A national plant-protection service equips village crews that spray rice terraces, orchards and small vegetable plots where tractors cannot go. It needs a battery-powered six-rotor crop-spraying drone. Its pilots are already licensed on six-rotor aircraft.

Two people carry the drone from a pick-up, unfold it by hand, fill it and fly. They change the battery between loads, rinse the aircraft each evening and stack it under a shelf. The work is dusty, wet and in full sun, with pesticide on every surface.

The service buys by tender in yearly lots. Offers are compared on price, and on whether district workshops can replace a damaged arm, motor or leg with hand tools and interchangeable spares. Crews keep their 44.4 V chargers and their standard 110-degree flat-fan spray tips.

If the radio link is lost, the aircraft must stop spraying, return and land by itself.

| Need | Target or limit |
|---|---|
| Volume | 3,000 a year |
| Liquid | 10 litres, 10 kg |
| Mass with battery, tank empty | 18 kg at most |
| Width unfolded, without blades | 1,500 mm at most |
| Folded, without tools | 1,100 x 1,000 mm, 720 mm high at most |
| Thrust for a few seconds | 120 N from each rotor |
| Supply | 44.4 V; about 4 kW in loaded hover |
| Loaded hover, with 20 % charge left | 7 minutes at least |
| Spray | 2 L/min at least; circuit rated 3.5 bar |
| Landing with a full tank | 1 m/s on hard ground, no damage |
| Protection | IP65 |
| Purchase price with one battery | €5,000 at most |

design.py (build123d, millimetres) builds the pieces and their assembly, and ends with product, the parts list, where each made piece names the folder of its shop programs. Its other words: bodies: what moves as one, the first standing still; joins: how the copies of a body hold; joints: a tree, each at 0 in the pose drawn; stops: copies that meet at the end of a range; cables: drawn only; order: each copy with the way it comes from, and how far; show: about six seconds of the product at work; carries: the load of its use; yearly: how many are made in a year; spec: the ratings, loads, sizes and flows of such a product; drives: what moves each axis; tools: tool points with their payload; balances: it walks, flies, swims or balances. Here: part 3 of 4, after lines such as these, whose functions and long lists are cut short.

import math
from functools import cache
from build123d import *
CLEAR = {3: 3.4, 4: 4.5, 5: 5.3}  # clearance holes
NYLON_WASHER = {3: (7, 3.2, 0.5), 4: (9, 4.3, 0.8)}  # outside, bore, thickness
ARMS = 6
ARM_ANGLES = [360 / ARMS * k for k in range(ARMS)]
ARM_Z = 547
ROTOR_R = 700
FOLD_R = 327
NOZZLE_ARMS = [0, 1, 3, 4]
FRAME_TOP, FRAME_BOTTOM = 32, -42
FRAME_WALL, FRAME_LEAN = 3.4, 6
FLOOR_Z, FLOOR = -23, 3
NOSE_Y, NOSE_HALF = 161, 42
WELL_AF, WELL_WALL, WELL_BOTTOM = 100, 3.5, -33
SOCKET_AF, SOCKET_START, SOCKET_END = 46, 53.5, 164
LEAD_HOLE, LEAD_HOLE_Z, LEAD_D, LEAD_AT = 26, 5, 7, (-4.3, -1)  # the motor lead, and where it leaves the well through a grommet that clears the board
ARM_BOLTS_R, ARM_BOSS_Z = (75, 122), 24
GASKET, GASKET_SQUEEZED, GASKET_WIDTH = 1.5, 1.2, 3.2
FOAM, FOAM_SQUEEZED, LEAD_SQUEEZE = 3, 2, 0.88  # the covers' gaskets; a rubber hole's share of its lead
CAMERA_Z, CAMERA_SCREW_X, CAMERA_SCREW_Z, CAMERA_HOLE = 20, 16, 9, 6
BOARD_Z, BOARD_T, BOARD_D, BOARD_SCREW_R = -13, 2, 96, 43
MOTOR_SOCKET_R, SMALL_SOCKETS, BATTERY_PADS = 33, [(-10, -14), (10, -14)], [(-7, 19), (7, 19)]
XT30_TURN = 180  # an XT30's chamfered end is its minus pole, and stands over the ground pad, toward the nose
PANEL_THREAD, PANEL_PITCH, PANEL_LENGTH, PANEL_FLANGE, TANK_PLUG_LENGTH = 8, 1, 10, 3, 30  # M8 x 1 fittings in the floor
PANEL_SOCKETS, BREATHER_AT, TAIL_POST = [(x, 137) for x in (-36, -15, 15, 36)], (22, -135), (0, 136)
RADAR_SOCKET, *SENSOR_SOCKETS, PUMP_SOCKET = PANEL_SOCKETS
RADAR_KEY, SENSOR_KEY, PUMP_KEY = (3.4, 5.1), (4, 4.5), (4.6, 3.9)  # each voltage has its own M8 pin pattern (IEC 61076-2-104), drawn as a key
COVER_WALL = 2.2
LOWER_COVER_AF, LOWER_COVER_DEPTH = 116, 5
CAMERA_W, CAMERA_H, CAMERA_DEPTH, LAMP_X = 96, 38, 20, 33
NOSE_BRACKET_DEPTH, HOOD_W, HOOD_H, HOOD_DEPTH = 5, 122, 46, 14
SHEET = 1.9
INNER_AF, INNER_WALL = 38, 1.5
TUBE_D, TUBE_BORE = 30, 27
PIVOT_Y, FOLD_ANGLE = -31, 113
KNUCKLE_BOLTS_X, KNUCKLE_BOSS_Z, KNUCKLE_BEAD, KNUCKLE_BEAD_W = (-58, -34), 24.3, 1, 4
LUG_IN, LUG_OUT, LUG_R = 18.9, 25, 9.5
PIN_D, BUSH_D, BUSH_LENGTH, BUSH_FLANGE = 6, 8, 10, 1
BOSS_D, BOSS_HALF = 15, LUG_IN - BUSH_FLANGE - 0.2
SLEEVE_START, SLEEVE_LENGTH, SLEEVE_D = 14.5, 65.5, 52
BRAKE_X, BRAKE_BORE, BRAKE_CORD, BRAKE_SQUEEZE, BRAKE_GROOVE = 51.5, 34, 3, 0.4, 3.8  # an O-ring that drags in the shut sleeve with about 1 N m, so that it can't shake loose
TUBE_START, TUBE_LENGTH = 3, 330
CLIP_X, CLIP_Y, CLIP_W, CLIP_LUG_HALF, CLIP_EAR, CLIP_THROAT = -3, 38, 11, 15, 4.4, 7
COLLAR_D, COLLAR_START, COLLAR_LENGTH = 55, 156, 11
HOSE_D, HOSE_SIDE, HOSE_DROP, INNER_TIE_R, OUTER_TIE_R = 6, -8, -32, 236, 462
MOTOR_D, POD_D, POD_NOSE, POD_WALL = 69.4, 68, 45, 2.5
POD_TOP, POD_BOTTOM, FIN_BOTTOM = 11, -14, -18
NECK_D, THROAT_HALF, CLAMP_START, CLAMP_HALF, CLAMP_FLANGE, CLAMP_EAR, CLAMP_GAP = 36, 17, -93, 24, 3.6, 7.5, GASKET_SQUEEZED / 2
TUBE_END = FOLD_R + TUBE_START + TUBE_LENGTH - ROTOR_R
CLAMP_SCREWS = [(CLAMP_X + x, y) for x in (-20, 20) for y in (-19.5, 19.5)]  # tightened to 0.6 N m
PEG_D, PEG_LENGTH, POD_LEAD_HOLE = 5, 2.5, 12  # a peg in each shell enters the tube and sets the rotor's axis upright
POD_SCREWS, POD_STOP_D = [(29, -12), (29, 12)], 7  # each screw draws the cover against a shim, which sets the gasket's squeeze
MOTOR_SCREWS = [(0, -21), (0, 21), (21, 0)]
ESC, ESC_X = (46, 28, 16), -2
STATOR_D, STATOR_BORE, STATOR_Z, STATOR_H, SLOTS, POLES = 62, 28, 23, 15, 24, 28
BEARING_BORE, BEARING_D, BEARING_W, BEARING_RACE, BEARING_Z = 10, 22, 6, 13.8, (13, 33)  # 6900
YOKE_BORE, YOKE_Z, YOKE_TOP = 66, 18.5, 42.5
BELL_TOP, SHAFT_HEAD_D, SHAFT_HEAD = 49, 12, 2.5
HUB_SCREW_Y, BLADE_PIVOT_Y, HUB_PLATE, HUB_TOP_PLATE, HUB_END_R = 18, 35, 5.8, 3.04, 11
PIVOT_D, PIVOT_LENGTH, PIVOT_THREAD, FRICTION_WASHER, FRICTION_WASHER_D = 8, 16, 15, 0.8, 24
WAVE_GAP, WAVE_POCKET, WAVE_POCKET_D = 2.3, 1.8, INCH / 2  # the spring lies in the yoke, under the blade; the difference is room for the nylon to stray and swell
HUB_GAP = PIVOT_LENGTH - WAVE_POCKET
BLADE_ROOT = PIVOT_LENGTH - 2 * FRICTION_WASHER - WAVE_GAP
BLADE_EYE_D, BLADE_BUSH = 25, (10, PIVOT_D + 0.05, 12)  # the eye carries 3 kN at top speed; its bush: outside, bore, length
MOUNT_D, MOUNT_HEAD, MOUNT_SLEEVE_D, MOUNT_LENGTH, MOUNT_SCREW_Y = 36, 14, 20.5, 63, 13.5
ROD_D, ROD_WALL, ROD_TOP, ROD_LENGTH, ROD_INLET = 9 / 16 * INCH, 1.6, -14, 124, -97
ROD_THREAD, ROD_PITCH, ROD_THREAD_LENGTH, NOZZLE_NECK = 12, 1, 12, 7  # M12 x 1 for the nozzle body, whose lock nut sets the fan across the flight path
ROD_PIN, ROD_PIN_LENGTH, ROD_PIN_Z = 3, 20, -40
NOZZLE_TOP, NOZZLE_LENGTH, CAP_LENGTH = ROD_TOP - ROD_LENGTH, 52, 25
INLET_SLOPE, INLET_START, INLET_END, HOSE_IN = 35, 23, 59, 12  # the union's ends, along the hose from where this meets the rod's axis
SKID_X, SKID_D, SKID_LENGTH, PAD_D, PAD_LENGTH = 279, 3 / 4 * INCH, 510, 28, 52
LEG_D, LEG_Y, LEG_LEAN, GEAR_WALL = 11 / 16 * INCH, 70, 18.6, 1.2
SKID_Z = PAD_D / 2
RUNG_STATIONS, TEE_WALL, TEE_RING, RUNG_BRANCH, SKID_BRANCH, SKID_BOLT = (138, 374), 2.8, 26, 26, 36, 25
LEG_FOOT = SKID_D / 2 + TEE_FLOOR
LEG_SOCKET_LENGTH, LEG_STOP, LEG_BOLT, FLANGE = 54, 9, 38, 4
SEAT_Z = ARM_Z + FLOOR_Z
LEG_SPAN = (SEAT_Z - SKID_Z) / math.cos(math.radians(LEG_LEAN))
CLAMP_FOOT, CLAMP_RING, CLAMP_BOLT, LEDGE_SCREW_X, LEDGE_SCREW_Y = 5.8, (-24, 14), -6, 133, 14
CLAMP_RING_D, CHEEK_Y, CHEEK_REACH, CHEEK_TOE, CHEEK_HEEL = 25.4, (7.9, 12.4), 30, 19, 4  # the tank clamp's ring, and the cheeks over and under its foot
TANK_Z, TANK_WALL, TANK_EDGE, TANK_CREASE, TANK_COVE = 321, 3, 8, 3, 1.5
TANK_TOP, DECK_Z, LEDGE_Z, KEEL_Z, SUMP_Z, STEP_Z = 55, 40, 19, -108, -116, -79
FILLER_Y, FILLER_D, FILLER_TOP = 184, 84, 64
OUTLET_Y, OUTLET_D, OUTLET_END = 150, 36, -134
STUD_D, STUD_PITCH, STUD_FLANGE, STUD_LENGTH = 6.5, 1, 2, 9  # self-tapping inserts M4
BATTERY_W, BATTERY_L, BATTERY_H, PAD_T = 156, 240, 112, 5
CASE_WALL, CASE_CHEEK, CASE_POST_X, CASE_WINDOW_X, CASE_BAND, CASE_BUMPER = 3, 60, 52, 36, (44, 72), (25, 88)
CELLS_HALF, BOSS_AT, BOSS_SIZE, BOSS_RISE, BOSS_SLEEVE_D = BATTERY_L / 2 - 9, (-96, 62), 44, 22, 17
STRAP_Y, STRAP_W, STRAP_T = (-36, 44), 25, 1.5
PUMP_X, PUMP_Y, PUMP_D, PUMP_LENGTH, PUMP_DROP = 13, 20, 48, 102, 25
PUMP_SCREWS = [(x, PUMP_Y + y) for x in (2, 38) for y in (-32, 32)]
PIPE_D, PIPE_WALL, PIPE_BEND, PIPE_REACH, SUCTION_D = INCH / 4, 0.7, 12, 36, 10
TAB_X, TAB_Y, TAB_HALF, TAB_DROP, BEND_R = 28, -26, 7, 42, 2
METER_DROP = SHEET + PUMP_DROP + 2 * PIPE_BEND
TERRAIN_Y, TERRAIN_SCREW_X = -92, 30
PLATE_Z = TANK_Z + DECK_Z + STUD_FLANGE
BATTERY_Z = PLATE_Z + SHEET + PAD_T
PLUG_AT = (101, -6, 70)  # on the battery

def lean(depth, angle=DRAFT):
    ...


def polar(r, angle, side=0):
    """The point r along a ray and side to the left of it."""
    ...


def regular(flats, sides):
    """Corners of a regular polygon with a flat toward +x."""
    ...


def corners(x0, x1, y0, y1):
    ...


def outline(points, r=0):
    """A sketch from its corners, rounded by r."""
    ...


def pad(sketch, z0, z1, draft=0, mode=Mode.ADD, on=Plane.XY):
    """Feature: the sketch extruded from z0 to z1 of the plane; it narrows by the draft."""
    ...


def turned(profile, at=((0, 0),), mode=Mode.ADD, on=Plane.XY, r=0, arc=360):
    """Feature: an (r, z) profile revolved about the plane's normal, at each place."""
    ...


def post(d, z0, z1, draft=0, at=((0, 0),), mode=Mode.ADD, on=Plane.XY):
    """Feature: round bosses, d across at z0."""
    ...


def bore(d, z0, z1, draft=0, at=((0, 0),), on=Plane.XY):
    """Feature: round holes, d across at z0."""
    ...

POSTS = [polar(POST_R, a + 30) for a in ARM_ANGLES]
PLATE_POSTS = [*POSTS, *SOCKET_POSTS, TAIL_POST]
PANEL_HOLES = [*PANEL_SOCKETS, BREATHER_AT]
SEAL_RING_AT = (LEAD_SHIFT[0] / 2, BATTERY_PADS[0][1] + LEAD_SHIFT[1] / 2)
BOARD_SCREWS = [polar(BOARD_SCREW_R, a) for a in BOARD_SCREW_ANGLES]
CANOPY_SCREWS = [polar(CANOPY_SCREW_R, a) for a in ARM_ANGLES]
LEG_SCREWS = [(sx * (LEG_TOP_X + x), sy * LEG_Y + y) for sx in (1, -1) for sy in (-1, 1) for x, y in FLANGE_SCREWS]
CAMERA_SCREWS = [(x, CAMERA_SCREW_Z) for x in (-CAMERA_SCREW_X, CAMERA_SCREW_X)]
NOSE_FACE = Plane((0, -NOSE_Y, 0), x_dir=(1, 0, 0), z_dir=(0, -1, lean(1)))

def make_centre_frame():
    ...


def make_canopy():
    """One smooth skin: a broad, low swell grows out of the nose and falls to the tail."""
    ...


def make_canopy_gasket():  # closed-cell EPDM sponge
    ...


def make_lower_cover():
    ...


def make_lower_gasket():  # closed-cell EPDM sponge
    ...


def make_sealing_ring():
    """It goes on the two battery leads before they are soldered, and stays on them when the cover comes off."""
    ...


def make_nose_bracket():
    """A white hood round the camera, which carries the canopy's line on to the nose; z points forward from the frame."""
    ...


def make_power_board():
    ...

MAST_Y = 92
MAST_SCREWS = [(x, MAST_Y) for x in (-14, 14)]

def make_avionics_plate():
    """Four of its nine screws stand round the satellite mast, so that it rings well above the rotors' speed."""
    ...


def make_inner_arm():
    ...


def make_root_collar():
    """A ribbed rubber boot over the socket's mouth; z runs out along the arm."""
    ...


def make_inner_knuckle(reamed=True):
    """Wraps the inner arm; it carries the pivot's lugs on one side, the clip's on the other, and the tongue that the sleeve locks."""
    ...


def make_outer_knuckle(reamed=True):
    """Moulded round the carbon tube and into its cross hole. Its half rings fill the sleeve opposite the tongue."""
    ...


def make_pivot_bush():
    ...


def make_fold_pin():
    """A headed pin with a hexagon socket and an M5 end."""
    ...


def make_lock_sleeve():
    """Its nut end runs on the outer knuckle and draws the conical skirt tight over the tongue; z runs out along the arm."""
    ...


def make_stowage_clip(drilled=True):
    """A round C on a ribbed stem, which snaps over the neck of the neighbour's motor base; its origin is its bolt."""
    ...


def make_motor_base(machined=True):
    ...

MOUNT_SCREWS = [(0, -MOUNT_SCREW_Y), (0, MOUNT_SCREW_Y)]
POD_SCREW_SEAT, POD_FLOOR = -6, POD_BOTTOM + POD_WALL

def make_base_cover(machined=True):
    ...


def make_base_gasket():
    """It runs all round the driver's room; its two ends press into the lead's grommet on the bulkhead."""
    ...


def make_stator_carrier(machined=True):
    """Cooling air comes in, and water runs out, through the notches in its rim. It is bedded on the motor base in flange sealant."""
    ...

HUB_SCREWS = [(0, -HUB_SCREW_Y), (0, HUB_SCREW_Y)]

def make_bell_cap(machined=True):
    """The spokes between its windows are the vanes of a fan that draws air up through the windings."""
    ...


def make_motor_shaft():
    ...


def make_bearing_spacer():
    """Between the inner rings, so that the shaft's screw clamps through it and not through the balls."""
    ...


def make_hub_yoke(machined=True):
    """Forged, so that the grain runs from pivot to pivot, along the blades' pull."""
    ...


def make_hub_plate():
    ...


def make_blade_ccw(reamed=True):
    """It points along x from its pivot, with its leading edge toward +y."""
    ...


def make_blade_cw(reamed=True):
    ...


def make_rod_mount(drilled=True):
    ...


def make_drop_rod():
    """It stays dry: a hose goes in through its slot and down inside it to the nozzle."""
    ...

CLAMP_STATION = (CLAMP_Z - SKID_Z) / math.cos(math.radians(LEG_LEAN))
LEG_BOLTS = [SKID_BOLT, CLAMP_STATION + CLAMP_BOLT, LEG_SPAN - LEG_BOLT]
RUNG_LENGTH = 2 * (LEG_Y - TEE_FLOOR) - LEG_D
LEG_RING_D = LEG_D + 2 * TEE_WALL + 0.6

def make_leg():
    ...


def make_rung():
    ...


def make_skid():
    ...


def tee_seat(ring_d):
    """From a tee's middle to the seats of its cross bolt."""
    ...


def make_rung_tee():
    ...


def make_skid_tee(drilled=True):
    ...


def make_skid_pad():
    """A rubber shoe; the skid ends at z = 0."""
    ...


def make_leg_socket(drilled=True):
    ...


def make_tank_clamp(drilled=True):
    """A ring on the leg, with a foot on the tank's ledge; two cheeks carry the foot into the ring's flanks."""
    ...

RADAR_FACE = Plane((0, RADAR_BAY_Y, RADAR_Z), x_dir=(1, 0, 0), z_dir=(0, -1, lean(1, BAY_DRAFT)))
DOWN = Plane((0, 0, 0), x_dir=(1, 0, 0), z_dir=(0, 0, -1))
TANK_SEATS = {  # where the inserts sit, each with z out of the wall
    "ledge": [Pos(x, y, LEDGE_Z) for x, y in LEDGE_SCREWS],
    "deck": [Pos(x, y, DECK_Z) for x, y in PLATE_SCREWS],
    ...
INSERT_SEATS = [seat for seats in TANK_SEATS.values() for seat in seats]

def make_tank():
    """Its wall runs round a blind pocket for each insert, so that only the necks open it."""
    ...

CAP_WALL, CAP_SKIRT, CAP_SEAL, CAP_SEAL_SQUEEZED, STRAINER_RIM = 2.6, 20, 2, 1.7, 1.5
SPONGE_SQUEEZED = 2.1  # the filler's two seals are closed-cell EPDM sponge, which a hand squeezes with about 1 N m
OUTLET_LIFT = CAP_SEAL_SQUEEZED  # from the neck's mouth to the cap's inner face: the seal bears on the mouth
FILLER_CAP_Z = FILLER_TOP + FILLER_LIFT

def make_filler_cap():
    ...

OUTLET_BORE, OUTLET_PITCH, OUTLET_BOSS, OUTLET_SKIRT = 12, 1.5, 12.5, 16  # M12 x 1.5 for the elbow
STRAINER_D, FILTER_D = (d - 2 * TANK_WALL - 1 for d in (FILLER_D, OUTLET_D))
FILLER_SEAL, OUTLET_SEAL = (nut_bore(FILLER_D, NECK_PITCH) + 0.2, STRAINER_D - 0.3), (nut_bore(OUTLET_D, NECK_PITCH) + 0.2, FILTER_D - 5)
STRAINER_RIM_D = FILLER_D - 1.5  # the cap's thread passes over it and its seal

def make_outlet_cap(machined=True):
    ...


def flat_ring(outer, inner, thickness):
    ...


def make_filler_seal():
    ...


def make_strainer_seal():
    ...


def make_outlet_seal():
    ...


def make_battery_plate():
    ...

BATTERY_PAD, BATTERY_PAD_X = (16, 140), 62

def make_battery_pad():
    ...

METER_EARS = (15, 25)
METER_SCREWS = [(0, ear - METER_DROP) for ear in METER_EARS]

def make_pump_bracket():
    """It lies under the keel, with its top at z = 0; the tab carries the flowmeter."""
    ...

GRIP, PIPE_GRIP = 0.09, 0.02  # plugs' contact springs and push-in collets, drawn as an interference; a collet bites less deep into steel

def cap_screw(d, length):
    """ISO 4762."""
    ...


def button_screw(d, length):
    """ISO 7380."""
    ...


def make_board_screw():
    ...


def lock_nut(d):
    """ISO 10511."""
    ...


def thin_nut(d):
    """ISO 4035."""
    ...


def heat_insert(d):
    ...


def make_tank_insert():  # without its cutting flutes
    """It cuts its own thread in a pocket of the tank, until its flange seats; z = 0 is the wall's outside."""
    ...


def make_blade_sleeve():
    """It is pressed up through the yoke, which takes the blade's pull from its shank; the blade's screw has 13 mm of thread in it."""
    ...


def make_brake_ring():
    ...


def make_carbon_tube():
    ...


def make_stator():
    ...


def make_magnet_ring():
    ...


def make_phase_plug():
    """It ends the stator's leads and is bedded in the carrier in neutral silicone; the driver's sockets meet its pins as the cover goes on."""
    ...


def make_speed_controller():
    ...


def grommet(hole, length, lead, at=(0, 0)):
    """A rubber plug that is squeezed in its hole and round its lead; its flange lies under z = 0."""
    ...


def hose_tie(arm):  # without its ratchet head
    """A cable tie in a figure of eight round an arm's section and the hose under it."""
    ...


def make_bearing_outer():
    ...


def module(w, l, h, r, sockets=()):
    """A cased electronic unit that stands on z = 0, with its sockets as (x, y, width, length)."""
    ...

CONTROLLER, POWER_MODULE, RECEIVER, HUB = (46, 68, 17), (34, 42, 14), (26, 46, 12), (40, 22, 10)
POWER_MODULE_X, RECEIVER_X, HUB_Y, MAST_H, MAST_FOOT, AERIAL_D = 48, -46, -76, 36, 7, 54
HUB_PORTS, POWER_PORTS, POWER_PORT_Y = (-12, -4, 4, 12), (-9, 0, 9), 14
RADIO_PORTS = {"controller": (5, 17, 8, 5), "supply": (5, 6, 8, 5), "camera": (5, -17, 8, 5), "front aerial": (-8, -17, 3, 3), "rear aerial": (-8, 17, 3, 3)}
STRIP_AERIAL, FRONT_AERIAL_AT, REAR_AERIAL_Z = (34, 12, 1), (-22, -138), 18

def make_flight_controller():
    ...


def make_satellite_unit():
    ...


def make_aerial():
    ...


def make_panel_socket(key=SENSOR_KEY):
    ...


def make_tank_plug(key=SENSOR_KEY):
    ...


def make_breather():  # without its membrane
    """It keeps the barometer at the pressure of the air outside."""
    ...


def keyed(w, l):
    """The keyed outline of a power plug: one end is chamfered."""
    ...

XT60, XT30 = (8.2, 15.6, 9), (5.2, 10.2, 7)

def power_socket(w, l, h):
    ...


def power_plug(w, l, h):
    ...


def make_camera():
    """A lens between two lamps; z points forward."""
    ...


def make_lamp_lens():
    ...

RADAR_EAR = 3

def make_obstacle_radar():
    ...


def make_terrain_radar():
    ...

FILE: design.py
SENSOR_STUD = 8


def make_level_sensor():
    """It senses the liquid through the sump's wall, and hangs by its stud."""
    with BuildPart() as sensor:
        post(4, 0, SENSOR_STUD)
        post(14, 0, -9)
        post(17, -9, -25)
        chamfer(sensor.faces().sort_by(Axis.Z)[0].edges(), 1.5)
    return sensor.part


PUMP_FOOT, PUMP_HEAD_X, PUMP_PORT_X, PUMP_PORT, PUMP_STACK = 3, -14, -31, 38, 36
METER_HALF, METER_OFF, STEM_IN, STEM_OUT, SOCKET_LENGTH = 34, 7.5, 10, 9, 16
METER_Y = TAB_Y - SHEET - METER_OFF
PIPE_START, PIPE_END = PUMP_Y - PUMP_PORT + STEM_IN - METER_Y, TAB_X - METER_HALF + STEM_IN - PUMP_X - PUMP_PORT_X


def make_delivery_pipe():
    """A thin, open loop from the pump's head to the flowmeter; its origin is its first corner."""
    r, turn = PIPE_BEND, PIPE_BEND - PIPE_REACH
    with BuildPart() as pipe:
        with BuildLine():
            FilletPolyline((0, PIPE_START, 0), (0, 0, 0), (turn, 0, 0), radius=r)
            ThreePointArc((turn, 0, 0), (-PIPE_REACH, 0, -r), (turn, 0, -2 * r))
            Line((turn, 0, -2 * r), (PIPE_END, 0, -2 * r))
        with BuildSketch(Plane.XZ.offset(-PIPE_START)):
            Circle(PIPE_D / 2)
            Circle(PIPE_D / 2 - PIPE_WALL, mode=Mode.SUBTRACT)
        sweep()
    return pipe.part


def make_pump():
    """Motor toward +x, diaphragm head toward -x, inlet toward +y."""
    end, r, head = PUMP_LENGTH / 2, PUMP_D / 2, PUMP_HEAD_X
    feet = [(x - PUMP_X, y - PUMP_Y) for x, y in PUMP_SCREWS]
    with BuildPart() as pump:
        turned([(0, head), (r, head), (r, 8), (r - 1, 9), (r - 1, 11), (r, 12), (r, end - 6), (r - 5, end), (0, end)], on=Plane.YZ)
        pad(outline(corners(-r, r, -r, r), 16), head, head - 8, on=Plane.YZ)
        turned([(0, head - 8), (r - 4, head - 8), (r - 5, 11 - end), (r - 14, 11 - end), (r - 15, 3 - end), (r - 18, -end), (0, -end)], on=Plane.YZ)
        post(5.5, 11 - end, 8.5 - end, 10, [polar(r - 9.5, 45 + 90 * k) for k in range(4)], on=Plane.YZ)  # the head's screws
        for x in (0, 36):  # bands round the motor's can
            post(PUMP_D + 1.2, x, x + 3, on=Plane.YZ)
        for x in sorted({x for x, y in feet}):
            pad(outline(corners(x - 6, x + 6, -PUMP_PORT, PUMP_PORT), 4), PUMP_DROP - PUMP_FOOT, PUMP_DROP)
            pad(outline(corners(x - 6, x + 6, -14, 14)), PUMP_DROP - 8, PUMP_DROP - 1)
        bore(CLEAR[4], PUMP_DROP - PUMP_FOOT, PUMP_DROP, at=feet)
        ports = ((SUCTION_D, -1), (PIPE_D - PIPE_GRIP, 1))  # push-in adaptors
        for d, side in ports:
            post(d + 5, 0, side * PUMP_PORT, at=[(PUMP_PORT_X, 0)], on=Plane.XZ)
        for d, side in ports:
            bore(d, side * PUMP_PORT, side * (PUMP_PORT - STEM_IN - 1), at=[(PUMP_PORT_X, 0)], on=Plane.XZ)
            bore(d - 1.2, side * PUMP_PORT, 0, at=[(PUMP_PORT_X, 0)], on=Plane.XZ)
        room = [(0, -7), (12, -7), (12, 6), (4.02, 6), (4.02, 12), (12.3, 12), (12.3, 12 + PUMP_STACK), (4.02, 12 + PUMP_STACK), (4.02, 20.05 + PUMP_STACK), (0, 20.05 + PUMP_STACK)]
        turned(room, mode=Mode.SUBTRACT, on=Plane.YZ.offset(head))
        bore(3, 0, -r, at=[(head - 3, 0)])  # the crank chamber's drain
    return pump.part


def make_pump_rotor():
    on = Plane.YZ.offset(PUMP_HEAD_X)
    with BuildPart() as rotor:
        post(8, 4, 20 + PUMP_STACK, on=on)
        post(24, 12.1, 11.9 + PUMP_STACK, on=on)
        post(16, -4, 4, at=[(2, 0)], on=on)  # the eccentric that rocks the diaphragms
    return rotor.part


def make_flowmeter():
    """Its back lies on z = 0; the liquid passes along x."""
    axis = [(0, METER_OFF)]
    with BuildPart() as meter:
        post(17, 0, 2 * METER_OFF, 3)
        pad(outline(corners(1 - TAB_HALF, TAB_HALF - 1, 0, METER_EARS[1] + 5), 3), 0, 3)
        for way, r in ((1, 6.5), (-1, 5.5)):
            turned([(0, 0), (4.5, 0), (4.5, way * (METER_HALF - 14)), (r, way * (METER_HALF - 13)), (r, way * (METER_HALF - 3)), (r - 1, way * (METER_HALF - 3)), (r - 1, way * METER_HALF), (0, way * METER_HALF)], axis, on=Plane.YZ)
        bore(5.5, -METER_HALF, METER_HALF, at=axis, on=Plane.YZ)
        for way, d in ((1, 8), (-1, PIPE_D - PIPE_GRIP)):
            bore(d, way * METER_HALF, way * (METER_HALF - STEM_IN - 1), at=axis, on=Plane.YZ)
        bore(CLEAR[3], 0, 3, at=[(0, ear) for ear in METER_EARS])
    return meter.part


def push_port(d, length, on):
    """Feature: the barrel of a push-in fitting for a hose of d, with its release ring."""
    turned([(0, 0), (d / 2 + 2, 0), (d / 2 + 2, length - 12), (d / 2 + 3, length - 11), (d / 2 + 3, length - 3), (d / 2 + 1.2, length - 3), (d / 2 + 1.2, length - 1.5), (d / 2 + 2.5, length - 1.5), (d / 2 + 2.5, length), (0, length)], on=on)


def facing(origin, way):
    return Plane(origin, z_dir=way)


TEE_PORT, ELBOW_DROP, ELBOW_PORT, ELBOW_TURN = 20, 18.5, 20, -12


def make_hose_tee():
    """Its stem points to -x; one port runs on in line, and the other branches to +y."""
    with BuildPart() as fitting:
        post(8 + GRIP, -STEM_OUT - STEM_IN, 0, on=Plane.YZ)
        post(12, -6.5, 0, on=Plane.YZ)
        ports = [facing((0, 0, 0), way) for way in ((1, 0, 0), (0, 1, 0))]
        for on in ports:
            push_port(8, TEE_PORT, on)
        for on in ports:
            bore(8, 6, TEE_PORT, on=on)
        bore(5.5, -STEM_OUT - STEM_IN, 6, on=Plane.YZ)
        bore(5, 0, 6, on=ports[1])
    return fitting.part


def make_stem_elbow():
    """Its stem points to +z and its socket to +x."""
    with BuildPart() as fitting:
        post(8 + GRIP, 0, STEM_OUT + STEM_IN)
        post(12.4, -6.5, 6.5)
        push_port(8, SOCKET_LENGTH, Plane.YZ)
        bore(5.5, -3, STEM_OUT + STEM_IN)
        bore(5, 0, SOCKET_LENGTH, on=Plane.YZ)
        bore(8, SOCKET_LENGTH - STEM_IN, SOCKET_LENGTH, on=Plane.YZ)
    return fitting.part


def make_outlet_elbow():
    """It screws into the outlet cap at z = 0 and points forward."""
    with BuildPart() as elbow:
        post(OUTLET_BORE, OUTLET_BOSS - 0.5, 0)
        pad(outline(regular(17, 6)), 0, -6)
        post(15, -6, -ELBOW_DROP - 8)
        push_port(SUCTION_D, ELBOW_PORT, facing((0, 0, -ELBOW_DROP), (0, -1, 0)))
        bore(9, OUTLET_BOSS, -ELBOW_DROP - 4)
        bore(SUCTION_D, 0, ELBOW_PORT, on=facing((0, 0, -ELBOW_DROP), (0, -1, 0)))
    return elbow.part


Y_LIFT, Y_SPREAD, Y_PORT = 7, 8, 24


def make_hose_y():
    """One hose in from below, two out upward; its screw passes between the two."""
    with BuildPart() as fitting:
        push_port(8, Y_PORT + 2, facing((0, -4, Y_LIFT), (0, -1, 0)))
        pad(outline([(-5, -10), (5, -10), (12, -2), (12, 6), (-12, 6), (-12, -2)]), 0, Y_LIFT + 4)
        for x in (-Y_SPREAD, Y_SPREAD):
            push_port(6, Y_PORT, facing((x, 0, Y_LIFT), (0, 1, 0)))
            bore(6, 8, Y_PORT, on=facing((x, 0, Y_LIFT), (0, 1, 0)))
            bore(4, -4, 8, on=facing((x, 0, Y_LIFT), (0, 1, 0)))
            bore(3.6, 0, 13, on=facing((0, -12.6, Y_LIFT), (x, 10, 0)))
        bore(8, 8, Y_PORT + 2, on=facing((0, -4, Y_LIFT), (0, -1, 0)))
        bore(CLEAR[4], 0, Y_LIFT + 5)
        bore(7.8, Y_LIFT + 4, Y_LIFT + 7)
    return fitting.part


INLET = Pos(0, 0, ROD_INLET) * Rot(0, -INLET_SLOPE, 0)  # z runs up the hose


def make_rod_inlet():
    """A straight union, at which the drop rod comes off the arm's hose."""
    half = (INLET_END - INLET_START) / 2
    with BuildPart() as inlet:
        for on in (Plane.XY, DOWN):
            push_port(HOSE_D, half, on)
            bore(HOSE_D, half - HOSE_IN, half, on=on)
        bore(HOSE_D - 2, -half, half)
    return inlet.part


def make_nozzle_hose():
    foot = NOZZLE_TOP + ROD_THREAD_LENGTH - HOSE_IN
    with BuildPart() as hose:
        with BuildLine():
            FilletPolyline((0, 0, foot), INLET.position, (INLET * Pos(0, 0, INLET_START + HOSE_IN)).position, radius=20)
        with BuildSketch(Plane.XY.offset(foot)):
            Circle((HOSE_D + GRIP) / 2)
            Circle(HOSE_D / 2 - 1, mode=Mode.SUBTRACT)
        sweep()
    return hose.part


def make_rod_pin():
    with BuildPart() as pin:
        post(ROD_PIN, 0, ROD_PIN_LENGTH)
        chamfer(pin.edges().filter_by(GeomType.CIRCLE), 0.3)
    return pin.part


NOZZLE_SPIGOT, NOZZLE_ORIFICE = 14, 0.9


def make_nozzle_body():
    """With its anti-drip valve, which points inboard."""
    with BuildPart() as body:
        turned([(0, -NOZZLE_NECK), (11.5, -NOZZLE_NECK), (11.5, -10), (9.5, -10), (9.5, -16), (8, -18), (8, 6 - NOZZLE_LENGTH), (NOZZLE_SPIGOT / 2, 6 - NOZZLE_LENGTH), (NOZZLE_SPIGOT / 2, -NOZZLE_LENGTH - 8), (0, -NOZZLE_LENGTH - 8)])
        turned([(0, 0), (10, 0), (10, -11), (14, -12), (14, -22), (12, -24), (7, -24), (6.5, -31), (0, -31)], [(0, -30)], on=Plane.YZ)
        pad(outline(corners(8, 15, -2, 2)), -NOZZLE_NECK, -10)
        post(ROD_THREAD, -NOZZLE_NECK, ROD_THREAD_LENGTH)
        bore(HOSE_D, ROD_THREAD_LENGTH, ROD_THREAD_LENGTH - HOSE_IN)
        bore(HOSE_D - 2, ROD_THREAD_LENGTH, -NOZZLE_LENGTH - 8)
    return body.part


def make_nozzle_cap():
    with BuildPart() as cap:
        turned([(0, 0), (10, 0), (12.5, -3), (12.5, -17), (7, -19), (5, -CAP_LENGTH), (0, -CAP_LENGTH)])
        pad(outline(corners(-2, 2, -16, 16), 1), -5, -20)
        pad(outline(corners(-15, 15, -2, 2), 1), -6, -18)
        bore(NOZZLE_SPIGOT, 0, -14)
        bore(NOZZLE_ORIFICE, 0, -CAP_LENGTH)
    return cap.part


def basket(rim, d, depth, windows):  # without the mesh in its windows
    """A strainer that hangs by its rim at z = 0."""
    r = d / 2
    with BuildPart() as cage:
        turned([(r - 2, STRAINER_RIM), (rim / 2, STRAINER_RIM), (rim / 2, 0), (r, 0), (r, -3), (r * 0.85, -depth), (0, -depth), (0, 1.5 - depth), (r * 0.85 - 1.8, 1.5 - depth)])
        with PolarLocations(0, windows):
            for z0, z1 in ((-0.12, -0.46), (-0.54, -0.88)):
                pad(outline([(r / 2, -r * 1.2 / windows), (r + 2, -r * 2.6 / windows), (r + 2, r * 2.6 / windows), (r / 2, r * 1.2 / windows)]), z0 * depth, z1 * depth, mode=Mode.SUBTRACT)
    return cage.part

def make_outlet_filter():
    """Its collar is pushed into the cap's seal, so that it comes out with the cap."""
    r = OUTLET_SEAL[1] / 2 + 0.15
    with BuildPart() as thimble:
        add(basket(FILTER_D + 0.4, FILTER_D, 36, 6))
        turned([(r - 1.5, 0), (r + 1, 0), (r + 1, STRAINER_RIM), (r, STRAINER_RIM), (r, STRAINER_RIM + 1.4), (r - 1.5, STRAINER_RIM + 1.4)])
    return thimble.part


def make_battery():
    """The sleeved block of cells, with its socket."""
    x, y, z = PLUG_AT
    with BuildPart() as cells:
        pad(outline(corners(-BATTERY_W / 2, BATTERY_W / 2, -CELLS_HALF, CELLS_HALF), 4), 0, BATTERY_H)
        fillet(cells.faces().sort_by(Axis.Z)[-1].edges(), 3)
        pad(outline(corners(-8, 8, BATTERY_H - 11, BATTERY_H - 3), 2), CELLS_HALF - 1, CELLS_HALF + 6, on=Plane.XZ)  # its balancing socket
        pad(outline(corners(-6, 6, BATTERY_H - 9, BATTERY_H - 5)), CELLS_HALF + 6, CELLS_HALF + 1, mode=Mode.SUBTRACT, on=Plane.XZ)
        pad(outline(corners(BATTERY_W / 2 - 4, x + 11, y - 15, y + 15), 4), z - 20, z)
        pad(keyed(12, 22).moved(Pos(x, y)), z, z - 10, mode=Mode.SUBTRACT)
    return cells.part


def make_battery_end():
    """One of the pack's two end frames: stepped corner posts with bumpers and ribbed cheeks, joined by the band that it is carried by."""
    w, l, h = BATTERY_W / 2 + CASE_WALL, BATTERY_L / 2, BATTERY_H + 1.5
    with BuildPart() as corner:
        pad(outline(corners(CASE_POST_X, w, -l, CASE_CHEEK - l), 3), 0, h)
        chamfer(corner.faces().sort_by(Axis.Z)[-1].edges(), 2)
        pad(outline(corners(CASE_WINDOW_X, CASE_POST_X + 3, 5 - l, 24 - l), 1), 0, h - 0.5)
        pad(outline(corners(w - 13, w + 2, -l - 2, CASE_CHEEK - l - 8), 4), *CASE_BUMPER)
        for z in (7, 16, h - 18, h - 9):
            pad(outline(corners(w - 2, w + 1.5, 8 - l, CASE_CHEEK - l - 8), 1), z - 1.5, z + 1.5)
    with BuildPart() as end:
        add([corner.part, corner.part.mirror(Plane.YZ)])
        pad(outline(corners(-CASE_POST_X - 3, CASE_POST_X + 3, -l, -CELLS_HALF)), 0, 4)
        pad(outline(corners(15 - w, w - 15, *CASE_BAND), 2), l - 1, l + 4, 15, on=Plane.XZ)
        add(make_battery(), mode=Mode.SUBTRACT)
    return end.part


def make_battery_outlet():
    """The domed boss from which the pack's sleeved leads arch back to its socket."""
    (_, y, z), (u, v), half, side = PLUG_AT, BOSS_AT, BOSS_SIZE / 2, BATTERY_W / 2 + CASE_WALL + 2
    with BuildPart() as outlet:
        with BuildLine() as arch:
            FilletPolyline(*[(side + BOSS_RISE / 2, *p) for p in (BOSS_AT, (u + 17, v + 29), (y - 37, v + 31), (y - 28, z - 10), (y - 13, z - 10))], radius=13)
        with BuildSketch(Plane(arch.line @ 0, z_dir=arch.line % 0)):
            Circle(BOSS_SLEEVE_D / 2)
        sweep()
        pad(outline(corners(u - half, u + half, v - half, v + half), 6), side, side + 7, 10, on=Plane.YZ)
        with BuildPart() as dome:
            post(BOSS_SIZE - 5, side + 1, side + BOSS_RISE, 5, [BOSS_AT], on=Plane.YZ)
            fillet(dome.faces().sort_by(Axis.X)[-1].edges(), 9)
        add(make_battery(), mode=Mode.SUBTRACT)
    return outlet.part


def make_battery_plug():
    with BuildPart() as plug:
        pad(keyed(12 + GRIP, 22 + GRIP), -10, 0)
        pad(outline(corners(-8, 8, -13, 13), 4), 0, 30, 3)
    return plug.part


def make_battery_strap():
    w, low = BATTERY_W / 2, -PAD_T - SHEET
    with BuildPart() as strap:
        pad(outline(corners(-w - STRAP_T, w + STRAP_T, low - STRAP_T, BATTERY_H + STRAP_T), 2), -STRAP_W / 2, STRAP_W / 2, on=Plane.XZ)
        pad(outline(corners(-w, w, low, BATTERY_H), 0.5), -STRAP_W / 2, STRAP_W / 2, mode=Mode.SUBTRACT, on=Plane.XZ)
    return strap.part


# ---------------------------------------------------------------- places
FLIP, ALONG_X, ALONG_Y = Rot(180, 0, 0), Plane.YZ.location, Plane.XZ.location
BODY, TANK = Pos(0, 0, ARM_Z), Pos(0, 0, TANK_Z)
RAYS = [BODY * Rot(0, 0, a) for a in ARM_ANGLES]
FOLDS = [ray * Pos(FOLD_R, 0) for ray in RAYS]
PODS = [ray * Pos(ROTOR_R, 0) for ray in RAYS]
HUBS = [pod * Pos(0, 0, BELL_TOP) for pod in PODS]
BLADE_SEATS = [[hub * Rot(0, 0, turn) * Pos(BLADE_PIVOT_Y, 0, HUB_PLATE - WAVE_POCKET) for turn in (-90, 90)] for hub in HUBS]
BLADE_MIDDLE = Pos(0, 0, WAVE_GAP + FRICTION_WASHER + BLADE_ROOT / 2)
BARE_ARMS = [k for k in range(ARMS) if k not in NOZZLE_ARMS]
RODS, BARE_PODS = ([PODS[k] * Pos(0, 0, FIN_BOTTOM) for k in arms] for arms in (NOZZLE_ARMS, BARE_ARMS))
LADDERS = [Rot(0, 0, turn) * Pos(SKID_X, 0, SKID_Z) * Rot(0, -LEG_LEAN, 0) for turn in (0, 180)]
LEGS = [ladder * Pos(0, y) for ladder in LADDERS for y in (-LEG_Y, LEG_Y)]
LEG_FACES = [(SKID_BOLT, (LEG_RING_D - 0.6) / 2), (LEG_BOLTS[1], CLAMP_RING_D / 2 - lean(CLAMP_BOLT + 2.8)), (LEG_BOLTS[2], LEG_RING_D / 2 + 0.5 - lean(LEG_BOLT + 3.2))]
TEE_FACES = [(0, tee_seat(SKID_D)), *[(s, tee_seat(LEG_D)) for s in RUNG_STATIONS]]
NOSE = BODY * NOSE_FACE.location * Pos(0, CAMERA_Z)
CAMERA = NOSE * Pos(0, 0, NOSE_BRACKET_DEPTH)
LOWER_COVER = BODY * Pos(0, 0, WELL_BOTTOM - FOAM_SQUEEZED)
CANOPY = BODY * Pos(0, 0, FRAME_TOP + FOAM_SQUEEZED)
AVIONICS = BODY * Pos(0, 0, FRAME_TOP + SHEET)
AERIALS = [Pos(*FRONT_AERIAL_AT, FLOOR_Z + FLOOR), Pos(0, 2 * NOSE_Y - FRAME_WALL) * NOSE_FACE.location * Pos(0, REAR_AERIAL_Z)]  # on the floor and on the tail wall, clear of the metal
BOARD_TOP = BODY * Pos(0, 0, BOARD_Z + BOARD_T)
SEATS = {name: [TANK * seat * Pos(0, 0, STUD_FLANGE) for seat in seats] for name, seats in TANK_SEATS.items()}
BRACKET = TANK * Pos(TAB_X, 0, KEEL_Z - STUD_FLANGE)
PUMP = BRACKET * Pos(PUMP_X - TAB_X, PUMP_Y, -SHEET - PUMP_DROP)
TAB = BRACKET * Pos(0, TAB_Y - SHEET) * ALONG_Y
METER = TAB * Pos(0, -METER_DROP)
PIPE = PUMP * Pos(PUMP_PORT_X, METER_Y - PUMP_Y)
METER_ELBOW = BRACKET * Plane((METER_HALF + STEM_OUT, METER_Y, -METER_DROP), x_dir=(0, 1, 0), z_dir=(-1, 0, 0)).location
HOSE_TEE = BRACKET * Pos(METER_HALF + STEM_OUT, METER_Y + SOCKET_LENGTH + STEM_OUT, -METER_DROP) * Rot(0, 0, 90)
FRONT_RADAR = TANK * RADAR_FACE.location * Pos(0, 0, STUD_FLANGE)
TERRAIN_RADAR = TANK * Pos(0, TERRAIN_Y, STEP_Z - STUD_FLANGE) * DOWN.location
FILLER = TANK * Pos(0, FILLER_Y)
OUTLET = TANK * Pos(0, OUTLET_Y, OUTLET_END) * FLIP
OUTLET_CAP = OUTLET * Pos(0, 0, OUTLET_LIFT)
ELBOW = OUTLET_CAP * Pos(0, 0, OUTLET_BOSS) * FLIP * Rot(0, 0, ELBOW_TURN)
BATTERY = Pos(0, 0, BATTERY_Z)
NOSE_INSIDE = [BODY * NOSE_FACE.location * Pos(x, z, 2 * lean(z + 3) - FRAME_WALL - 0.1) * FLIP for x, z in CAMERA_SCREWS]

if __name__ == "__main__":
    pivot_bush, tank_insert, pad_strip, strap, battery_end = make_pivot_bush(), make_tank_insert(), make_battery_pad(), make_battery_strap(), make_battery_end()
    nylon_washer, friction_washer = {d: flat_ring(*sizes) for d, sizes in NYLON_WASHER.items()}, flat_ring(FRICTION_WASHER_D, 8.4, FRICTION_WASHER)
    wave_spring = flat_ring(11.8, 9, WAVE_GAP)  # the room that its waves fill
    inner_tie, outer_tie, bearing_spacer = hose_tie(outline(regular(INNER_AF, 8), 2)), hose_tie(Circle(TUBE_D / 2)), make_bearing_spacer()
    pod_shim, brake_ring, blade_bush = flat_ring(POD_STOP_D, 4.1, GASKET_SQUEEZED), make_brake_ring(), flat_ring(*BLADE_BUSH)
    phase_plug, pod_grommet, lead_grommet = make_phase_plug(), grommet(POD_LEAD_HOLE, 5, LEAD_D), grommet(LEAD_HOLE, 5, LEAD_D, LEAD_AT)
    inner_arm, root_collar, fold_pin, carbon_tube, esc = make_inner_arm(), make_root_collar(), make_fold_pin(), make_carbon_tube(), make_speed_controller()
    stator, magnet_ring, shaft, outer_ring, inner_ring = make_stator(), make_magnet_ring(), make_motor_shaft(), make_bearing_outer(), flat_ring(BEARING_RACE, BEARING_BORE, BEARING_W)
    hub_plate, pivot_sleeve, blade_cw, shaft_washer, board_screw, lens = make_hub_plate(), make_blade_sleeve(), make_blade_cw(), flat_ring(12, 4.3, 1), make_board_screw(), make_lamp_lens()
    drop_rod, rod_inlet, nozzle_body, nozzle_cap, hose_y = make_drop_rod(), make_rod_inlet(), make_nozzle_body(), make_nozzle_cap(), make_hose_y()
    rod_pin, nozzle_hose, panel_socket, tank_plug, aerial = make_rod_pin(), make_nozzle_hose(), make_panel_socket(), make_tank_plug(), make_aerial()
    leg, rung, skid, skid_pad, base_gasket = make_leg(), make_rung(), make_skid(), make_skid_pad(), make_base_gasket()
    xt60_socket, xt60_plug, xt30_socket, xt30_plug = power_socket(*XT60), power_plug(*XT60), power_socket(*XT30), power_plug(*XT30)
    assembly = Compound(children=[
        BODY * make_centre_frame(),  # Centre frame-1
        CANOPY * make_canopy(),  # Canopy-1
        BODY * Pos(0, 0, FRAME_TOP) * make_canopy_gasket(),  # Canopy gasket-1
        *[CANOPY * Pos(p) * heat_insert(3) for p in CANOPY_SCREWS],  # Canopy insert
        *[CANOPY * Pos(*p, COVER_WALL) * nylon_washer[3] for p in CANOPY_SCREWS],  # Canopy washer
        *[CANOPY * Pos(*p, COVER_WALL + NYLON_WASHER[3][2]) * cap_screw(3, 8) for p in CANOPY_SCREWS],  # Canopy screw
        LOWER_COVER * make_lower_cover(),  # Lower cover-1
        BODY * Pos(0, 0, WELL_BOTTOM - FOAM) * make_lower_gasket(),  # Lower gasket-1
        *[LOWER_COVER * Pos(p) * FLIP * heat_insert(3) for p in POSTS],  # Cover insert
        *[LOWER_COVER * Pos(*p, -COVER_WALL) * FLIP * button_screw(3, 8) for p in POSTS],  # Cover screw
        LOWER_COVER * Pos(*SEAL_RING_AT, -LOWER_COVER_DEPTH) * make_sealing_ring(),  # Sealing ring-1
        *[BODY * Pos(*p, FLOOR_Z) * panel_socket for p in SENSOR_SOCKETS],  # Panel socket
        *[BODY * Pos(*p, FLOOR_Z) * tank_plug for p in SENSOR_SOCKETS],  # Tank plug
        BODY * Pos(*RADAR_SOCKET, FLOOR_Z) * make_panel_socket(RADAR_KEY),  # Radar socket-1
        BODY * Pos(*RADAR_SOCKET, FLOOR_Z) * make_tank_plug(RADAR_KEY),  # Radar plug-1
        BODY * Pos(*PUMP_SOCKET, FLOOR_Z) * make_panel_socket(PUMP_KEY),  # Pump socket-1
        BODY * Pos(*PUMP_SOCKET, FLOOR_Z) * make_tank_plug(PUMP_KEY),  # Pump plug-1
        BODY * Pos(*BREATHER_AT, FLOOR_Z) * make_breather(),  # Breather-1
        *[BODY * Pos(*p, FLOOR_Z + FLOOR) * thin_nut(PANEL_THREAD) for p in PANEL_HOLES],  # Panel nut
        BODY * Pos(0, 0, BOARD_Z) * make_power_board(),  # Power board-1
        *[BOARD_TOP * Pos(p) * board_screw for p in BOARD_SCREWS],  # Board screw
        *[BOARD_TOP * Rot(0, 0, a) * Pos(MOTOR_SOCKET_R, 0) * xt60_socket for a in ARM_ANGLES],  # Motor socket
        *[BOARD_TOP * Rot(0, 0, a) * Pos(MOTOR_SOCKET_R, 0) * xt60_plug for a in ARM_ANGLES],  # Motor plug
        *[BOARD_TOP * Pos(p) * Rot(0, 0, XT30_TURN) * xt30_socket for p in SMALL_SOCKETS],  # Accessory socket
        *[BOARD_TOP * Pos(p) * Rot(0, 0, XT30_TURN) * xt30_plug for p in SMALL_SOCKETS],  # Accessory plug
        BODY * Pos(0, 0, FRAME_TOP) * make_avionics_plate(),  # Avionics plate-1
        *[BODY * Pos(*p, FRAME_TOP) * heat_insert(3) for p in PLATE_POSTS],  # Avionics insert
        *[AVIONICS * Pos(p) * button_screw(3, 6) for p in PLATE_POSTS],  # Avionics screw
        AVIONICS * make_flight_controller(),  # Flight controller-1
        AVIONICS * Pos(POWER_MODULE_X, 0) * module(*POWER_MODULE, 3, [(0, -POWER_PORT_Y, 12, 6), *[(x, POWER_PORT_Y, 6, 6) for x in POWER_PORTS]]),  # Power module-1
        AVIONICS * Pos(RECEIVER_X, 0) * module(*RECEIVER, 2, RADIO_PORTS.values()),  # Receiver-1
        *[BODY * place * aerial for place in AERIALS],  # Aerial
        AVIONICS * Pos(0, HUB_Y) * module(*HUB, 2, [(x, 0, 6, 10) for x in HUB_PORTS]),  # Bus hub-1
        AVIONICS * Pos(0, MAST_Y) * make_satellite_unit(),  # Satellite unit-1
        *[BODY * Pos(*p, FRAME_TOP) * FLIP * button_screw(3, 8) for p in MAST_SCREWS],  # Mast screw
        NOSE * make_nose_bracket(),  # Nose bracket-1
        CAMERA * make_camera(),  # Camera-1
        *[CAMERA * Pos(x, 0, CAMERA_DEPTH - 1) * lens for x in (-LAMP_X, LAMP_X)],  # Lamp
        *[CAMERA * Pos(x, z - CAMERA_Z, CAMERA_DEPTH - 4) * cap_screw(3, 30) for x, z in CAMERA_SCREWS],  # Camera screw
        *[seat * nylon_washer[3] for seat in NOSE_INSIDE],  # Camera washer
        *[seat * Pos(0, 0, NYLON_WASHER[3][2]) * lock_nut(3) for seat in NOSE_INSIDE],  # Camera nut
        NOSE * FLIP * grommet(CAMERA_HOLE, FRAME_WALL, 3),  # Camera grommet-1
        *[ray * Pos(WELL_AF / 2, 0, LEAD_HOLE_Z) * ALONG_X * lead_grommet for ray in RAYS],  # Lead grommet
        *[ray * Pos(SOCKET_START, 0) * inner_arm for ray in RAYS],  # Inner arm
        *[ray * Pos(COLLAR_START, 0) * ALONG_X * root_collar for ray in RAYS],  # Root collar
        *[ray * Pos(r, 0, ARM_BOSS_Z) * nylon_washer[4] for ray in RAYS for r in ARM_BOLTS_R],  # Arm washer
        *[ray * Pos(r, 0, ARM_BOSS_Z + NYLON_WASHER[4][2]) * cap_screw(4, 55) for ray in RAYS for r in ARM_BOLTS_R],  # Arm bolt
        *[ray * Pos(r, 0, -ARM_BOSS_Z) * FLIP * lock_nut(4) for ray in RAYS for r in ARM_BOLTS_R],  # Arm nut
        *[fold * make_inner_knuckle() for fold in FOLDS],  # Inner knuckle
        *[fold * Pos(x, 0, KNUCKLE_BOSS_Z) * cap_screw(4, 55) for fold in FOLDS for x in KNUCKLE_BOLTS_X],  # Knuckle bolt
        *[fold * Pos(x, 0, -KNUCKLE_BOSS_Z) * FLIP * lock_nut(4) for fold in FOLDS for x in KNUCKLE_BOLTS_X],  # Knuckle nut
        *[fold * Pos(CLIP_X, CLIP_Y) * make_stowage_clip() for fold in FOLDS],  # Stowage clip
        *[fold * Pos(CLIP_X, CLIP_Y, CLIP_LUG_HALF + CLIP_EAR) * button_screw(4, 45) for fold in FOLDS],  # Clip bolt
        *[fold * Pos(CLIP_X, CLIP_Y, -CLIP_LUG_HALF - CLIP_EAR) * FLIP * lock_nut(4) for fold in FOLDS],  # Clip nut
        *[fold * Pos(0, PIVOT_Y, LUG_OUT) * fold_pin for fold in FOLDS],  # Fold pin
        *[fold * Pos(0, PIVOT_Y, -LUG_OUT) * FLIP * lock_nut(5) for fold in FOLDS],  # Fold nut
        *[fold * make_outer_knuckle() for fold in FOLDS],  # Outer knuckle
        *[fold * Pos(0, PIVOT_Y) * side * Pos(0, 0, -BOSS_HALF - BUSH_FLANGE) * pivot_bush for fold in FOLDS for side in (Pos(), FLIP)],  # Pivot bush
        *[fold * Pos(SLEEVE_START, 0) * ALONG_X * make_lock_sleeve() for fold in FOLDS],  # Lock sleeve
        *[fold * Pos(BRAKE_X, 0) * ALONG_X * brake_ring for fold in FOLDS],  # Brake ring
        *[fold * Pos(TUBE_START, 0) * ALONG_X * carbon_tube for fold in FOLDS],  # Outer tube
        *[pod * make_motor_base() for pod in PODS],  # Motor base
        *[pod * make_base_cover() for pod in PODS],  # Base cover
        *[pod * Pos(0, 0, -CLAMP_GAP) * base_gasket for pod in PODS],  # Base gasket
        *[pod * Pos(*p, -CLAMP_GAP) * pod_shim for pod in PODS for p in POD_SCREWS],  # Pod shim
        *[pod * Pos(*p, -CLAMP_EAR) * FLIP * cap_screw(3, 14) for pod in PODS for p in CLAMP_SCREWS],  # Clamp screw
        *[pod * Pos(*p, POD_SCREW_SEAT) * FLIP * cap_screw(4, 12) for pod in PODS for p in POD_SCREWS],  # Pod screw
        *[pod * Pos(ESC_X, 0, POD_FLOOR) * esc for pod in PODS],  # Speed controller
        *[pod * make_stator_carrier() for pod in PODS],  # Stator carrier
        *[pod * Pos(*p, POD_TOP - POD_WALL) * FLIP * button_screw(4, 8) for pod in PODS for p in MOTOR_SCREWS],  # Motor screw
        *[pod * phase_plug for pod in PODS],  # Phase plug
        *[pod * Pos(TUBE_END + 0.2, 0) * ALONG_X * pod_grommet for pod in PODS],  # Pod grommet
        *[pod * Pos(0, 0, STATOR_Z) * stator for pod in PODS],  # Stator
        *[pod * Pos(0, 0, z) * outer_ring for pod in PODS for z in BEARING_Z],  # Bearing outer ring
        *[pod * Pos(0, 0, z) * inner_ring for pod in PODS for z in BEARING_Z],  # Bearing inner ring
        *[pod * Pos(0, 0, BEARING_Z[0] + BEARING_W) * bearing_spacer for pod in PODS],  # Bearing spacer
        *[hub * Pos(0, 0, -BELL_TOP) * make_bell_cap() for hub in HUBS],  # Bell cap
        *[pod * Pos(0, 0, YOKE_Z) * magnet_ring for pod in PODS],  # Magnet ring
        *[pod * shaft for pod in PODS],  # Motor shaft
        *[pod * Pos(0, 0, BEARING_Z[0] - 1) * shaft_washer for pod in PODS],  # Shaft washer
        *[pod * Pos(0, 0, BEARING_Z[0] - 1) * FLIP * button_screw(4, 8) for pod in PODS],  # Shaft screw
        *[hub * make_hub_yoke() for hub in HUBS],  # Hub yoke
        *[hub * Pos(0, 0, HUB_PLATE + HUB_GAP) * hub_plate for hub in HUBS],  # Hub plate
        *[hub * Pos(*p, HUB_PLATE + HUB_GAP + HUB_TOP_PLATE) * button_screw(4, 30) for hub in HUBS for p in HUB_SCREWS],  # Hub screw
        *[seat * Pos(0, 0, WAVE_POCKET - HUB_PLATE) * pivot_sleeve for seats in BLADE_SEATS for seat in seats],  # Blade sleeve
        *[seat * Pos(0, 0, PIVOT_LENGTH + HUB_TOP_PLATE) * button_screw(5, 16) for seats in BLADE_SEATS for seat in seats],  # Blade screw
        *[seat * Pos(0, 0, z) * friction_washer for seats in BLADE_SEATS for seat in seats for z in (WAVE_GAP, PIVOT_LENGTH - FRICTION_WASHER)],  # Friction washer
        *[seat * wave_spring for seats in BLADE_SEATS for seat in seats],  # Wave spring
        *[seat * BLADE_MIDDLE * make_blade_ccw() for seats in BLADE_SEATS[::2] for seat in seats],  # Blade CCW
        *[seat * BLADE_MIDDLE * blade_cw for seats in BLADE_SEATS[1::2] for seat in seats],  # Blade CW
        *[seat * BLADE_MIDDLE * Pos(0, 0, -BLADE_BUSH[2] / 2) * blade_bush for seats in BLADE_SEATS for seat in seats],  # Blade bush
        *[rod * make_rod_mount() for rod in RODS],  # Rod mount
        *[rod * Pos(*p, -MOUNT_HEAD) * FLIP * cap_screw(3, 20) for rod in RODS for p in MOUNT_SCREWS],  # Mount screw
        *[pod * Pos(p) * FLIP * button_screw(3, 6) for pod in BARE_PODS for p in MOUNT_SCREWS],  # Blanking screw
        *[RAYS[k] * Pos(INNER_TIE_R, 0) * inner_tie for k in NOZZLE_ARMS],  # Inner tie
        *[RAYS[k] * Pos(OUTER_TIE_R, 0) * outer_tie for k in NOZZLE_ARMS],  # Outer tie
        *[rod * Pos(0, 0, ROD_TOP) * drop_rod for rod in RODS],  # Drop rod
        *[rod * Pos(-ROD_PIN_LENGTH / 2, 0, ROD_PIN_Z) * ALONG_X * rod_pin for rod in RODS],  # Rod pin
        *[rod * INLET * Pos(0, 0, (INLET_START + INLET_END) / 2) * rod_inlet for rod in RODS],  # Rod inlet
        *[rod * nozzle_hose for rod in RODS],  # Nozzle hose
        *[rod * Pos(0, 0, NOZZLE_TOP) * FLIP * thin_nut(ROD_THREAD) for rod in RODS],  # Nozzle nut
        *[rod * Pos(0, 0, NOZZLE_TOP) * nozzle_body for rod in RODS],  # Nozzle body
        *[rod * Pos(0, 0, NOZZLE_TOP - NOZZLE_LENGTH + 6) * nozzle_cap for rod in RODS],  # Nozzle cap
        *[place * Pos(0, 0, LEG_FOOT) * leg for place in LEGS],  # Leg
        *[ladder * Pos(0, RUNG_LENGTH / 2, s) * ALONG_Y * rung for ladder in LADDERS for s in RUNG_STATIONS],  # Rung
        *[ladder * Pos(0, way * LEG_Y, s) * Rot(90 * way, 0, 0) * make_rung_tee() for ladder in LADDERS for s in RUNG_STATIONS for way in (-1, 1)],  # Rung tee
        *[ladder * Pos(0, SKID_LENGTH / 2) * ALONG_Y * skid for ladder in LADDERS],  # Skid
        *[place * make_skid_tee() for place in LEGS],  # Skid tee
        *[ladder * Pos(0, way * SKID_LENGTH / 2) * Rot(-90 * way, 0, 0) * skid_pad for ladder in LADDERS for way in (-1, 1)],  # Skid pad
        *[place * Pos(0, 0, CLAMP_STATION) * make_tank_clamp() for place in LEGS],  # Tank clamp
        *[place * Pos(0, 0, LEG_SPAN) * make_leg_socket() for place in LEGS],  # Leg socket
        *[place * Pos(0, -r, s) * ALONG_Y * button_screw(3, 30) for place in LEGS for s, r in LEG_FACES],  # Leg bolt
        *[place * Pos(0, r, s) * ALONG_Y * FLIP * lock_nut(3) for place in LEGS for s, r in LEG_FACES],  # Leg nut
        *[place * Pos(r, 0, s) * ALONG_X * button_screw(3, 30) for place in LEGS for s, r in TEE_FACES],  # Tee bolt
        *[place * Pos(-r, 0, s) * ALONG_X * FLIP * lock_nut(3) for place in LEGS for s, r in TEE_FACES],  # Tee nut
        *[Pos(*p, SEAT_Z) * FLIP * heat_insert(4) for p in LEG_SCREWS],  # Leg insert
        *[Pos(*p, SEAT_Z - FLANGE) * FLIP * cap_screw(4, 10) for p in LEG_SCREWS],  # Leg screw
        TANK * make_tank(),  # Tank-1
        *[TANK * seat * tank_insert for seat in INSERT_SEATS],  # Tank insert
        *[seat * Pos(0, 0, CLAMP_FOOT) * cap_screw(4, 12) for seat in SEATS["ledge"]],  # Tank screw
        FILLER * Pos(0, 0, FILLER_TOP + (SPONGE_SQUEEZED - FOAM) / 2) * make_strainer_seal(),  # Strainer seal-1
        FILLER * Pos(0, 0, FILLER_TOP + SPONGE_SQUEEZED) * basket(STRAINER_RIM_D, STRAINER_D, 55, 8),  # Filler strainer-1
        FILLER * Pos(0, 0, FILLER_CAP_Z - FOAM) * make_filler_seal(),  # Filler seal-1
        FILLER * Pos(0, 0, FILLER_CAP_Z) * make_filler_cap(),  # Filler cap-1
        OUTLET_CAP * Pos(0, 0, -CAP_SEAL - STRAINER_RIM) * make_outlet_filter(),  # Outlet filter-1
        OUTLET_CAP * Pos(0, 0, -CAP_SEAL) * make_outlet_seal(),  # Outlet seal-1
        OUTLET_CAP * make_outlet_cap(),  # Outlet cap-1

        ELBOW * make_outlet_elbow(),  # Outlet elbow-1
        SEATS["sump"][0] * FLIP * make_level_sensor(),  # Level sensor-1
        BRACKET * make_pump_bracket(),  # Pump bracket-1
        PUMP * make_pump(),  # Pump-1
        PUMP * make_pump_rotor(),  # Pump rotor-1
        *[seat * Pos(0, 0, SHEET + PUMP_FOOT) * cap_screw(4, 12) for seat in SEATS["keel"]],  # Pump screw
        METER * make_flowmeter(),  # Flowmeter-1
        *[TAB * Pos(*p, 3) * cap_screw(3, 10) for p in METER_SCREWS],  # Flowmeter screw
        *[TAB * Pos(*p, -SHEET) * FLIP * lock_nut(3) for p in METER_SCREWS],  # Flowmeter nut
        PIPE * make_delivery_pipe(),  # Delivery pipe-1
        METER_ELBOW * make_stem_elbow(),  # Stem elbow-1
        HOSE_TEE * make_hose_tee(),  # Hose tee-1
        *[seat * hose_y for seat in SEATS["flank"]],  # Hose Y
        *[seat * Pos(0, 0, Y_LIFT + 4) * cap_screw(4, 20) for seat in SEATS["flank"]],  # Y screw
        FRONT_RADAR * make_obstacle_radar(),  # Obstacle radar-1
        TERRAIN_RADAR * make_terrain_radar(),  # Terrain radar-1
        *[seat * Pos(0, 0, RADAR_EAR) * cap_screw(4, 10) for seat in SEATS["front"] + SEATS["step"]],  # Radar screw
        Pos(0, 0, PLATE_Z) * make_battery_plate(),  # Battery plate-1
        *[seat * Pos(0, 0, SHEET) * button_screw(4, 10) for seat in SEATS["deck"]],  # Plate screw
        *[Pos(x, 0, PLATE_Z + SHEET) * pad_strip for x in (-BATTERY_PAD_X, BATTERY_PAD_X)],  # Battery pad
        BATTERY * make_battery(),  # Battery-1
        *[BATTERY * Rot(0, 0, turn) * battery_end for turn in (0, 180)],  # Battery end
        BATTERY * make_battery_outlet(),  # Battery outlet-1
        *[BATTERY * Pos(0, y) * strap for y in STRAP_Y],  # Battery strap
        BATTERY * Pos(PLUG_AT) * make_battery_plug(),  # Battery plug-1
    ])


# ---------------------------------------------------------------- the product
NYLON, BLACK, WHITE, RUBBER, ANODISED, PAINTED = "PA6-GF30", "#1b1b1d plastic", "#f1f1f3 plastic", "black rubber", "#1f1f22 anodised", "#141416 paint"
RED, GREY, HOSE, PALE_HOSE = "#b3261e plastic", "#8d8d90 plastic", "#5c5c62 plastic", "#d4d4d6 plastic"
MADE = {
    "Centre frame": (NYLON, "#2a2a2c plastic"), "Canopy": ("ASA", WHITE), "Lower cover": ("ASA", WHITE), "Nose bracket": ("ASA", WHITE),
    "Canopy gasket": ("foam", RUBBER), "Base gasket": ("rubber NBR", RUBBER), "Lower gasket": ("foam", RUBBER), "Sealing ring": ("rubber NBR", RUBBER),
    "Power board": ("FR4", "green plastic"), "Avionics plate": ("aluminium 5052-H32", ANODISED),
    "Inner arm": ("aluminium 6063-T6", ANODISED), "Root collar": ("rubber EPDM", RUBBER), "Inner knuckle": (NYLON, "#2a2a2c plastic"), "Outer knuckle": (NYLON, "#2a2a2c plastic"),
    "Fold pin": ("stainless steel 304", "stainless steel"), "Pivot bush": ("brass C360", "brass"), "Lock sleeve": (NYLON, "#2a2a2c plastic"), "Stowage clip": (NYLON, BLACK),
    "Motor base": ("aluminium A380", PAINTED), "Base cover": ("aluminium A380", PAINTED), "Stator carrier": ("aluminium A380", PAINTED), "Bell cap": ("aluminium 6061-T6", ANODISED),
    "Motor shaft": ("stainless steel 303", "stainless steel"), "Hub yoke": ("aluminium 6061-T6", ANODISED), "Hub plate": ("aluminium 5052-H32", ANODISED), "Bearing spacer": ("aluminium 6061-T6", "aluminium"),
    "Blade CCW": (NYLON, "#333336 plastic"), "Blade CW": (NYLON, "#333336 plastic"),
    "Rod mount": (NYLON, BLACK), "Drop rod": ("aluminium 6063-T6", ANODISED),
    "Leg": ("aluminium 6061-T6", ANODISED), "Rung": ("aluminium 6061-T6", ANODISED), "Skid": ("aluminium 6061-T6", ANODISED),
    "Rung tee": (NYLON, BLACK), "Skid tee": (NYLON, BLACK), "Tank clamp": (NYLON, BLACK), "Leg socket": (NYLON, BLACK), "Skid pad": ("rubber EPDM", RUBBER),
    "Tank": ("HDPE", "#ececef plastic"), "Filler cap": ("PP", BLACK), "Outlet cap": ("PP", WHITE), "Filler seal": ("foam", RUBBER), "Strainer seal": ("foam", RUBBER), "Outlet seal": ("rubber EPDM", RUBBER),
    "Delivery pipe": ("stainless steel 316", "stainless steel"), "Pump bracket": ("aluminium 5052-H32", ANODISED), "Battery plate": ("aluminium 5052-H32", ANODISED), "Battery pad": ("rubber EPDM", RUBBER),
}
